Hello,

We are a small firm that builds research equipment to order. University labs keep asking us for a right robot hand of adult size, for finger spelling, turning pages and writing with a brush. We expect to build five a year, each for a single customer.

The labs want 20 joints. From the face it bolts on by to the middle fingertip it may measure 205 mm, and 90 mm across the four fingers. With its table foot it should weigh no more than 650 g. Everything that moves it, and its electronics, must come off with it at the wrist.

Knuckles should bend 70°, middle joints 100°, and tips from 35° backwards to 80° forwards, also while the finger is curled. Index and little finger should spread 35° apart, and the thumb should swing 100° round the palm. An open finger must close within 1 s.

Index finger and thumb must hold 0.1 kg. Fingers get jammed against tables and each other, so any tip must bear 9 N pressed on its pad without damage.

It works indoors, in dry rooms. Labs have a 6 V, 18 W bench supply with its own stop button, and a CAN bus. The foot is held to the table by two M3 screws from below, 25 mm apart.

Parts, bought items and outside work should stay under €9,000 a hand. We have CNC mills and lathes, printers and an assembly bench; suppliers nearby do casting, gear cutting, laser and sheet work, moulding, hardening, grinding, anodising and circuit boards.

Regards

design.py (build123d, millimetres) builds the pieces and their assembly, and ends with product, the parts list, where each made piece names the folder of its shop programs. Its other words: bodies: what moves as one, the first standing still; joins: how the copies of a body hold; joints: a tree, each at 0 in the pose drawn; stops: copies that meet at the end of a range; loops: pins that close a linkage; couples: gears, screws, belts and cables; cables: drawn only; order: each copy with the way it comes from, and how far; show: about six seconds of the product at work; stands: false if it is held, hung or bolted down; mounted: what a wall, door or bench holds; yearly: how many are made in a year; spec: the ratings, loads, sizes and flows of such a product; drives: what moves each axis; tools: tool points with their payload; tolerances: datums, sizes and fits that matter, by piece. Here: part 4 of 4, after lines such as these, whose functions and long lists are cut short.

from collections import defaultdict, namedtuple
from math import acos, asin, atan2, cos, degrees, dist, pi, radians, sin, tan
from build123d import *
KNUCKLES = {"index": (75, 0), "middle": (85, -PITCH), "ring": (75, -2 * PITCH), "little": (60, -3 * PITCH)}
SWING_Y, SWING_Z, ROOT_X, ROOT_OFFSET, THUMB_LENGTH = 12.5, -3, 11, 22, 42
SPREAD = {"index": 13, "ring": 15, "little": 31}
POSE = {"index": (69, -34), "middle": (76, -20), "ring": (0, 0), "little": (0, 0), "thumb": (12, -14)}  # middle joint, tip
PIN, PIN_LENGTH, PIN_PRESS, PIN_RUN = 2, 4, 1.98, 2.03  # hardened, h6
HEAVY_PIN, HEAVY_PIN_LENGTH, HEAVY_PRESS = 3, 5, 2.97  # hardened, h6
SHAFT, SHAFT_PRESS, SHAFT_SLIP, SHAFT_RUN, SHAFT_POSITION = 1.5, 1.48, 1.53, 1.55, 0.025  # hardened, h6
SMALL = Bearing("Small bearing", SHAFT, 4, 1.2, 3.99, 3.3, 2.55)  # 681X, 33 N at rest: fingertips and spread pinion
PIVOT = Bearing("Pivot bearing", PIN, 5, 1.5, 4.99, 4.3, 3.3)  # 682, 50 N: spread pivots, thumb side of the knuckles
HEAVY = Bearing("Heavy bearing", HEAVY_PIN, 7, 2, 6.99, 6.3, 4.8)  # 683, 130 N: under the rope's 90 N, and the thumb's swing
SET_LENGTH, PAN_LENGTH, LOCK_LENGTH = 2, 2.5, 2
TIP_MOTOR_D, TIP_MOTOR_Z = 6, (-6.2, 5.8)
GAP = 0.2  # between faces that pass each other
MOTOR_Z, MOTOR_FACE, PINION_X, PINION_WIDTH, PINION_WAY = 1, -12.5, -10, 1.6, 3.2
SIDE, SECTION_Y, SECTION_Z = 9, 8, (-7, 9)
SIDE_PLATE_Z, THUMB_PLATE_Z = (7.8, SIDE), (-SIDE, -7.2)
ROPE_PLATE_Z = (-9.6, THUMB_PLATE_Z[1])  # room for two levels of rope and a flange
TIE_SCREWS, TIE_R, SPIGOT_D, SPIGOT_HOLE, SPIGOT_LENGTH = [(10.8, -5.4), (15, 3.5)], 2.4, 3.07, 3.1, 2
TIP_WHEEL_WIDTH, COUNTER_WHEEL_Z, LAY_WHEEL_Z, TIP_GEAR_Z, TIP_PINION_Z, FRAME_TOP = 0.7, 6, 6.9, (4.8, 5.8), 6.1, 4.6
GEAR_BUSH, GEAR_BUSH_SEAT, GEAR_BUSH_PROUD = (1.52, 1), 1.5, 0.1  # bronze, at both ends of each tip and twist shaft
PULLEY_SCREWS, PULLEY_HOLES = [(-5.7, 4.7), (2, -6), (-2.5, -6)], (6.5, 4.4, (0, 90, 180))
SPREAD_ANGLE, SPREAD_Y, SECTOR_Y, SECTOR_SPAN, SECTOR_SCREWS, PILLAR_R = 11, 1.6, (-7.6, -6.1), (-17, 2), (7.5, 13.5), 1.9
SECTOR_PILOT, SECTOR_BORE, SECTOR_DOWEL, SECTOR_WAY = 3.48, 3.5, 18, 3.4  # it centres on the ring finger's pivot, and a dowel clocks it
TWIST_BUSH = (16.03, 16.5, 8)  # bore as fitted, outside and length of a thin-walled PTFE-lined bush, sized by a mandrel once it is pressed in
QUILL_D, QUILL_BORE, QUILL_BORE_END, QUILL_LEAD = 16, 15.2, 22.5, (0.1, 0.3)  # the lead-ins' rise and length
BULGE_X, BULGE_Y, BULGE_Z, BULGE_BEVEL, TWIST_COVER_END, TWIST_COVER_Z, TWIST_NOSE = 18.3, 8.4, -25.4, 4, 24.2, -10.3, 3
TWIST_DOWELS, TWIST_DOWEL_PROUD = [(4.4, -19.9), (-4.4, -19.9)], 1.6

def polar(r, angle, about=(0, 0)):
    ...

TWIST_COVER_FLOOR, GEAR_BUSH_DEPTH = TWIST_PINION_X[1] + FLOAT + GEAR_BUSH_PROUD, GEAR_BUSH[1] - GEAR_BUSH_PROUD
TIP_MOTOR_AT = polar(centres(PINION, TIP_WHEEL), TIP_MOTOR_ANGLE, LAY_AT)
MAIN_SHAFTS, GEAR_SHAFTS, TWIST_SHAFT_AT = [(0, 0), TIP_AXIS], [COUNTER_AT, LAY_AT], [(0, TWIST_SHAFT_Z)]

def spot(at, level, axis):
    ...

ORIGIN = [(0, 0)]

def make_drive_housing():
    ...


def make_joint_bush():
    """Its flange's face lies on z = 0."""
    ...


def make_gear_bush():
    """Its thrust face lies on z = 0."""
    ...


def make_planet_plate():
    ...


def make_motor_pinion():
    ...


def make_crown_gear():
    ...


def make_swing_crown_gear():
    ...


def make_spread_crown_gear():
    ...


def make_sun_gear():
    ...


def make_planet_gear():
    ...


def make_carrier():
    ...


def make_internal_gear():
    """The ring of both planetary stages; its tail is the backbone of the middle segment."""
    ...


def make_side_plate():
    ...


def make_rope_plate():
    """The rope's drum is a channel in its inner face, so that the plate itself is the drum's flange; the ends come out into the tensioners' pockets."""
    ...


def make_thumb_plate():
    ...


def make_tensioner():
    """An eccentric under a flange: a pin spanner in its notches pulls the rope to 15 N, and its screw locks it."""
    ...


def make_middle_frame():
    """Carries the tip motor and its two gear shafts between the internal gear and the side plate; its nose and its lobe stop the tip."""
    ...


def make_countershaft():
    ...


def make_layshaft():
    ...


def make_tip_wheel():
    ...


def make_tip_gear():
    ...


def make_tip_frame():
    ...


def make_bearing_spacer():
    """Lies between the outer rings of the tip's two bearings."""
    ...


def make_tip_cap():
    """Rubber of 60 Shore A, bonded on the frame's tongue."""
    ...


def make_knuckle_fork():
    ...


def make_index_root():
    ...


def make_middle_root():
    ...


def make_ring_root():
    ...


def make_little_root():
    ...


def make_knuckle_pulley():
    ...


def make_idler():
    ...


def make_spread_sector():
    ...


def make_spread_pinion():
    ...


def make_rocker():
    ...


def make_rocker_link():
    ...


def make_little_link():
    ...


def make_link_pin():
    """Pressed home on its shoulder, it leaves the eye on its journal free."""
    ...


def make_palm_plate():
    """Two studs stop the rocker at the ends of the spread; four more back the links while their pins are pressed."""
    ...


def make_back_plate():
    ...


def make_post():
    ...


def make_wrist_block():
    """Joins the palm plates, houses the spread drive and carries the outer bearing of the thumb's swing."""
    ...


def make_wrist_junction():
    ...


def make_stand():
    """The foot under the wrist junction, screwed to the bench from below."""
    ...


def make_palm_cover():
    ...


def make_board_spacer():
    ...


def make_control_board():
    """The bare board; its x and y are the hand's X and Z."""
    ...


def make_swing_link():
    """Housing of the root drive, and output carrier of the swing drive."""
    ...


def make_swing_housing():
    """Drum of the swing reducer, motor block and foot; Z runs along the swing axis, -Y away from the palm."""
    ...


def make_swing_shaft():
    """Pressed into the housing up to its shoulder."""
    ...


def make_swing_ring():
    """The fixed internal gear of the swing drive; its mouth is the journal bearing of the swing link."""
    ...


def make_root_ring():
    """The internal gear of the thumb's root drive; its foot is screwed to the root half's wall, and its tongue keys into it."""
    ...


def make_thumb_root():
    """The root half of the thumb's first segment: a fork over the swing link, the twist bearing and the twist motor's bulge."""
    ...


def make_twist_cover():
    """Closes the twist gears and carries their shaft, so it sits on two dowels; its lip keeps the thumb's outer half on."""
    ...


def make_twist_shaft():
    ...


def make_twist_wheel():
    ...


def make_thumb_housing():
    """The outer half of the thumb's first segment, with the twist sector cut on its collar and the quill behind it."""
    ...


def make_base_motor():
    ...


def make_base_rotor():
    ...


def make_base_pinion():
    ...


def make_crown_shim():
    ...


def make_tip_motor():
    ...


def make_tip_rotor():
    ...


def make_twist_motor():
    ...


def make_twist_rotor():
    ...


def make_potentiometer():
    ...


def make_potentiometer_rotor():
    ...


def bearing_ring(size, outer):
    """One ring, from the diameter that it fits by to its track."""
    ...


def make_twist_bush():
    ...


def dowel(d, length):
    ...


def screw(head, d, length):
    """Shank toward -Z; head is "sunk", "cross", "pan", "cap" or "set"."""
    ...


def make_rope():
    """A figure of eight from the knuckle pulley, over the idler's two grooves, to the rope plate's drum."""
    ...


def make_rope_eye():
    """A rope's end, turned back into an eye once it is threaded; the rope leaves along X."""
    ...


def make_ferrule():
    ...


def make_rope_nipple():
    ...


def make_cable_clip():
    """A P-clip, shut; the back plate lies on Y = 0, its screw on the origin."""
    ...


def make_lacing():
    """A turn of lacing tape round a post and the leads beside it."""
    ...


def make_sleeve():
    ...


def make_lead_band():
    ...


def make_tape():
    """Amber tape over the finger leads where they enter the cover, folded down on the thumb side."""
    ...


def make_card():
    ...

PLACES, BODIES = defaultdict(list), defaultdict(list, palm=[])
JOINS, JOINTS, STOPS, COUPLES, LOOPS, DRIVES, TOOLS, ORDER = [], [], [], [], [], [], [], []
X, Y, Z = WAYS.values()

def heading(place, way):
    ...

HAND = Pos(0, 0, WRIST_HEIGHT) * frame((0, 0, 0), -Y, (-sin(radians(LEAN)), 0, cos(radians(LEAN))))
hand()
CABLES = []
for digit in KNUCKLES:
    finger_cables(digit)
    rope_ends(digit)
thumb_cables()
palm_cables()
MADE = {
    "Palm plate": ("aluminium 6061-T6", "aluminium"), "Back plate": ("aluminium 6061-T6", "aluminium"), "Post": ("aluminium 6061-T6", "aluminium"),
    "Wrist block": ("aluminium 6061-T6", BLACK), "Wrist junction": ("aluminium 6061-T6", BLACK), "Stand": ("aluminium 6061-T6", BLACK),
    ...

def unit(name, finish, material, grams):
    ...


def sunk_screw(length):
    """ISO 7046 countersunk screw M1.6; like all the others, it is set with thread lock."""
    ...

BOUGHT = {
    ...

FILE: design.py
    "Joint shaft": unit("hardened ground pin 1.5 h6 x 18", "steel", "bearing steel 100Cr6", 0.25),
    "Tensioner screw": sunk_screw(4), "Seat screw": sunk_screw(4), "Short screw": sunk_screw(5), "Long screw": sunk_screw(10), "Tie screw": sunk_screw(16),
    "Set screw": {"bought": "ISO4026 M1.6x2"}, "Lock screw": {"bought": "ISO7045 M1.6x2"}, "Clamp screw": {"bought": "ISO7045 M1.6x2.5"}, "Cover screw": sunk_screw(8),
    "Palm screw": {"bought": "ISO10642 M2x6"}, "Root screw": {"bought": "ISO10642 M2x4"}, "Wrist screw": {"bought": "ISO4762 M3x8"}, "Stand screw": {"bought": "ISO4762 M3x10"},
}


def pose(card=0, spread=0, thumb=(0, 0, 0), **digits):
    move = {"card": card, "ring spread": spread} | dict(zip(("thumb swing", "thumb root", "thumb twist"), thumb))
    for name in POSE:
        move[f"{name} flexion"], move[f"{name} tip"] = digits.get(f"{name}_bend", (0, 0))
    return move


OPEN = {"index_bend": (-69, 34), "middle_bend": (-76, 20), "thumb_bend": (-12, 14)}
SHOW = [
    {"move": pose(ring_bend=(70, 35), little_bend=(80, 40), middle_bend=(-30, 30)), "seconds": 1},
    {"move": pose(60, index_bend=(-25, 10), middle_bend=(-40, 20), thumb_bend=(-8, 0)), "seconds": 1},
    {"move": pose(60, SPREAD["ring"], (-80, -20, 0), **OPEN), "seconds": 1.1},
    {"move": pose(60, 0, (20, 14, 30), index_bend=(-60, 40), middle_bend=(-60, 40), ring_bend=(62, 10), little_bend=(55, 20), thumb_bend=(0, 20)), "seconds": 1.2},
    {"move": pose(60, index_bend=(-25, 10), middle_bend=(-40, 20), thumb_bend=(-8, 0)), "seconds": 1},
    {"move": pose(), "seconds": 0.9},
]


def located(places, d, level, axis="z"):
    return [{"at": list(spot(at, level, axis)), "d": d, "position": SHAFT_POSITION} for at in places]


# The side plate drops on both shafts of the far wall at once. Bush seats, dowels and pilots set centre distances; spigots go in by pairs.
TOLERANCES = {
    "Side plate": located(MAIN_SHAFTS, SHAFT_SLIP, SIDE_PLATE_Z[0] + GAP) + located(GEAR_SHAFTS, GEAR_BUSH_SEAT, SIDE_PLATE_Z[0] + GAP),
    "Rope plate": located(MAIN_SHAFTS, SHAFT_PRESS, ROPE_PLATE_Z[1] - GAP), "Thumb plate": located(MAIN_SHAFTS, SHAFT_PRESS, THUMB_PLATE_Z[1] - GAP),
    "Middle frame": located(GEAR_SHAFTS, GEAR_BUSH_SEAT, FRAME_TOP - GAP) + located([TIP_MOTOR_AT], TIP_MOTOR_D + 0.03, FRAME_TOP - GAP),
    "Thumb root": located(TWIST_SHAFT_AT, GEAR_BUSH_SEAT, BULGE_X - GAP, "x") + located(TWIST_DOWELS, PIN_PRESS, BULGE_X - GAP, "x") + located([(0, MOTOR_Z)], TWIST_BUSH[1], BULGE_X, "x"),
    "Twist cover": located(TWIST_SHAFT_AT, GEAR_BUSH_SEAT, TWIST_COVER_FLOOR + GAP, "x") + located(TWIST_DOWELS, PIN_RUN, BULGE_X + GAP, "x"),
    "Spread sector": located(ORIGIN, SECTOR_BORE, SECTOR_Y[0] + GAP) + located([polar(SECTOR_DOWEL, -SPREAD_ANGLE)], PIN_PRESS, SECTOR_Y[0] + GAP),
    "Knuckle pulley": located(PULLEY_SCREWS[:2], SPIGOT_HOLE, ROPE_PLATE_Z[1] - GAP),
} | {f"{name.title()} root": located(PULLEY_SCREWS[:2], SPIGOT_D, ROPE_PLATE_Z[1] - GAP) for name in KNUCKLES}
TOLERANCES["Thumb housing"] = [{"at": [BULGE_X - THUMB_LENGTH, QUILL_D / 2, MOTOR_Z], "size": "h7", "ra": 0.4}]
TOLERANCES["Ring root"] += located(ORIGIN, SECTOR_PILOT, SECTOR_Y[1] - GAP, "y") + located([(-SECTOR_DOWEL, 0)], PIN_RUN, SECTOR_Y[1] + GAP, "y")


def placed(piece, shape):
    return [place * shape for place in PLACES[piece]]


if __name__ == "__main__":
    assembly = Compound(children=[
        *placed("Palm plate", make_palm_plate()),  # Palm plate
        *placed("Back plate", make_back_plate()),  # Back plate
        *placed("Post", make_post()),  # Post
        *placed("Wrist block", make_wrist_block()),  # Wrist block
        *placed("Wrist junction", make_wrist_junction()),  # Wrist junction
        *placed("Stand", make_stand()),  # Stand
        *placed("Palm cover", make_palm_cover()),  # Palm cover
        *placed("Control board", make_control_board()),  # Control board
        *placed("Board spacer", make_board_spacer()),  # Board spacer
        *placed("Index root", make_index_root()),  # Index root
        *placed("Middle root", make_middle_root()),  # Middle root
        *placed("Ring root", make_ring_root()),  # Ring root
        *placed("Little root", make_little_root()),  # Little root
        *placed("Knuckle pulley", make_knuckle_pulley()),  # Knuckle pulley
        *placed("Idler", make_idler()),  # Idler
        *placed("Knuckle fork", make_knuckle_fork()),  # Knuckle fork
        *placed("Drive housing", make_drive_housing()),  # Drive housing
        *placed("Planet plate", make_planet_plate()),  # Planet plate
        *placed("Motor pinion", make_motor_pinion()),  # Motor pinion
        *placed("Crown gear", make_crown_gear()),  # Crown gear
        *placed("Sun gear", make_sun_gear()),  # Sun gear
        *placed("Planet gear", make_planet_gear()),  # Planet gear
        *placed("Carrier", make_carrier()),  # Carrier
        *placed("Internal gear", make_internal_gear()),  # Internal gear
        *placed("Side plate", make_side_plate()),  # Side plate
        *placed("Rope plate", make_rope_plate()),  # Rope plate
        *placed("Middle frame", make_middle_frame()),  # Middle frame
        *placed("Countershaft", make_countershaft()),  # Countershaft
        *placed("Layshaft", make_layshaft()),  # Layshaft
        *placed("Tip wheel", make_tip_wheel()),  # Tip wheel
        *placed("Tip gear", make_tip_gear()),  # Tip gear
        *placed("Tip frame", make_tip_frame()),  # Tip frame
        *placed("Tip cap", make_tip_cap()),  # Tip cap
        *placed("Bearing spacer", make_bearing_spacer()),  # Bearing spacer
        *placed("Spread sector", make_spread_sector()),  # Spread sector
        *placed("Spread pinion", make_spread_pinion()),  # Spread pinion
        *placed("Spread crown gear", make_spread_crown_gear()),  # Spread crown gear
        *placed("Rocker", make_rocker()),  # Rocker
        *placed("Rocker link", make_rocker_link()),  # Rocker link
        *placed("Little link", make_little_link()),  # Little link
        *placed("Link pin", make_link_pin()),  # Link pin
        *placed("Swing housing", make_swing_housing()),  # Swing housing
        *placed("Swing ring", make_swing_ring()),  # Swing ring
        *placed("Swing crown gear", make_swing_crown_gear()),  # Swing crown gear
        *placed("Swing link", make_swing_link()),  # Swing link
        *placed("Root ring", make_root_ring()),  # Root ring
        *placed("Thumb root", make_thumb_root()),  # Thumb root
        *placed("Twist cover", make_twist_cover()),  # Twist cover
        *placed("Twist shaft", make_twist_shaft()),  # Twist shaft
        *placed("Twist wheel", make_twist_wheel()),  # Twist wheel
        *placed("Thumb housing", make_thumb_housing()),  # Thumb housing
        *placed("Thumb plate", make_thumb_plate()),  # Thumb plate
        *placed("Swing shaft", make_swing_shaft()),  # Swing shaft
        *placed("Joint bush", make_joint_bush()),  # Joint bush
        *placed("Tensioner", make_tensioner()),  # Tensioner
        *placed("Gear bush", make_gear_bush()),  # Gear bush
        *placed("Base motor", make_base_motor()),  # Base motor
        *placed("Base rotor", make_base_rotor()),  # Base rotor
        *placed("Base pinion", make_base_pinion()),  # Base pinion
        *placed("Crown shim", make_crown_shim()),  # Crown shim
        *placed("Tip motor", make_tip_motor()),  # Tip motor
        *placed("Tip rotor", make_tip_rotor()),  # Tip rotor
        *placed("Twist motor", make_twist_motor()),  # Twist motor
        *placed("Twist rotor", make_twist_rotor()),  # Twist rotor
        *placed("Potentiometer", make_potentiometer()),  # Potentiometer
        *placed("Potentiometer rotor", make_potentiometer_rotor()),  # Potentiometer rotor
        *placed("Small bearing outer", bearing_ring(SMALL, True)),  # Small bearing outer
        *placed("Small bearing inner", bearing_ring(SMALL, False)),  # Small bearing inner
        *placed("Pivot bearing outer", bearing_ring(PIVOT, True)),  # Pivot bearing outer
        *placed("Pivot bearing inner", bearing_ring(PIVOT, False)),  # Pivot bearing inner
        *placed("Heavy bearing outer", bearing_ring(HEAVY, True)),  # Heavy bearing outer
        *placed("Heavy bearing inner", bearing_ring(HEAVY, False)),  # Heavy bearing inner
        *placed("Twist bush", make_twist_bush()),  # Twist bush
        *placed("Rope", make_rope()),  # Rope
        *placed("Rope nipple", make_rope_nipple()),  # Rope nipple
        *placed("Rope eye", make_rope_eye()),  # Rope eye
        *placed("Ferrule", make_ferrule()),  # Ferrule
        *placed("Lacing", make_lacing()),  # Lacing
        *placed("Sleeve", make_sleeve()),  # Sleeve
        *placed("Lead band", make_lead_band()),  # Lead band
        *placed("Cable clip", make_cable_clip()),  # Cable clip
        *placed("Tape", make_tape()),  # Tape
        *placed("Card", make_card()),  # Card
        *placed("Pin", dowel(PIN, PIN_LENGTH)),  # Pin
        *placed("Joint shaft", dowel(SHAFT, 2 * SIDE)),  # Joint shaft
        *placed("Heavy pin", dowel(HEAVY_PIN, HEAVY_PIN_LENGTH)),  # Heavy pin
        *placed("Tensioner screw", screw("cross", 1.6, 4)),  # Tensioner screw
        *placed("Seat screw", screw("cross", 1.6, 4)),  # Seat screw
        *placed("Short screw", screw("cross", 1.6, 5)),  # Short screw
        *placed("Long screw", screw("cross", 1.6, 10)),  # Long screw
        *placed("Tie screw", screw("cross", 1.6, 16)),  # Tie screw
        *placed("Set screw", screw("set", 1.6, SET_LENGTH)),  # Set screw
        *placed("Lock screw", screw("pan", 1.6, LOCK_LENGTH)),  # Lock screw
        *placed("Clamp screw", screw("pan", 1.6, PAN_LENGTH)),  # Clamp screw
        *placed("Cover screw", screw("cross", 1.6, 8)),  # Cover screw
        *placed("Palm screw", screw("sunk", 2, 6)),  # Palm screw
        *placed("Root screw", screw("sunk", 2, 4)),  # Root screw
        *placed("Wrist screw", screw("cap", 3, 8)),  # Wrist screw
        *placed("Stand screw", screw("cap", 3, 10)),  # Stand screw
    ])

product = {
    "name": "Five-fingered robot hand",
    "yearly": 5,
    "pieces": {name: {"folder": name.lower().replace(" ", "_"), "material": material, "finish": finish} for name, (material, finish) in MADE.items()} | BOUGHT,
    "bodies": dict(BODIES), "joins": JOINS, "joints": JOINTS, "stops": STOPS, "loops": LOOPS, "couples": COUPLES, "drives": DRIVES, "tools": TOOLS,
    "cables": CABLES, "order": ORDER,
    "show": SHOW,
    "tolerances": {name: {"features": features} for name, features in TOLERANCES.items()},
    "stands": False, "mounted": ["Stand-1"],
    "spec": {"grams": 550, "volts": 6, "watts": 18, "loads": [{"on": "Tip cap-3", "newtons": 9, "way": heading(HAND, -Y)}]},
}
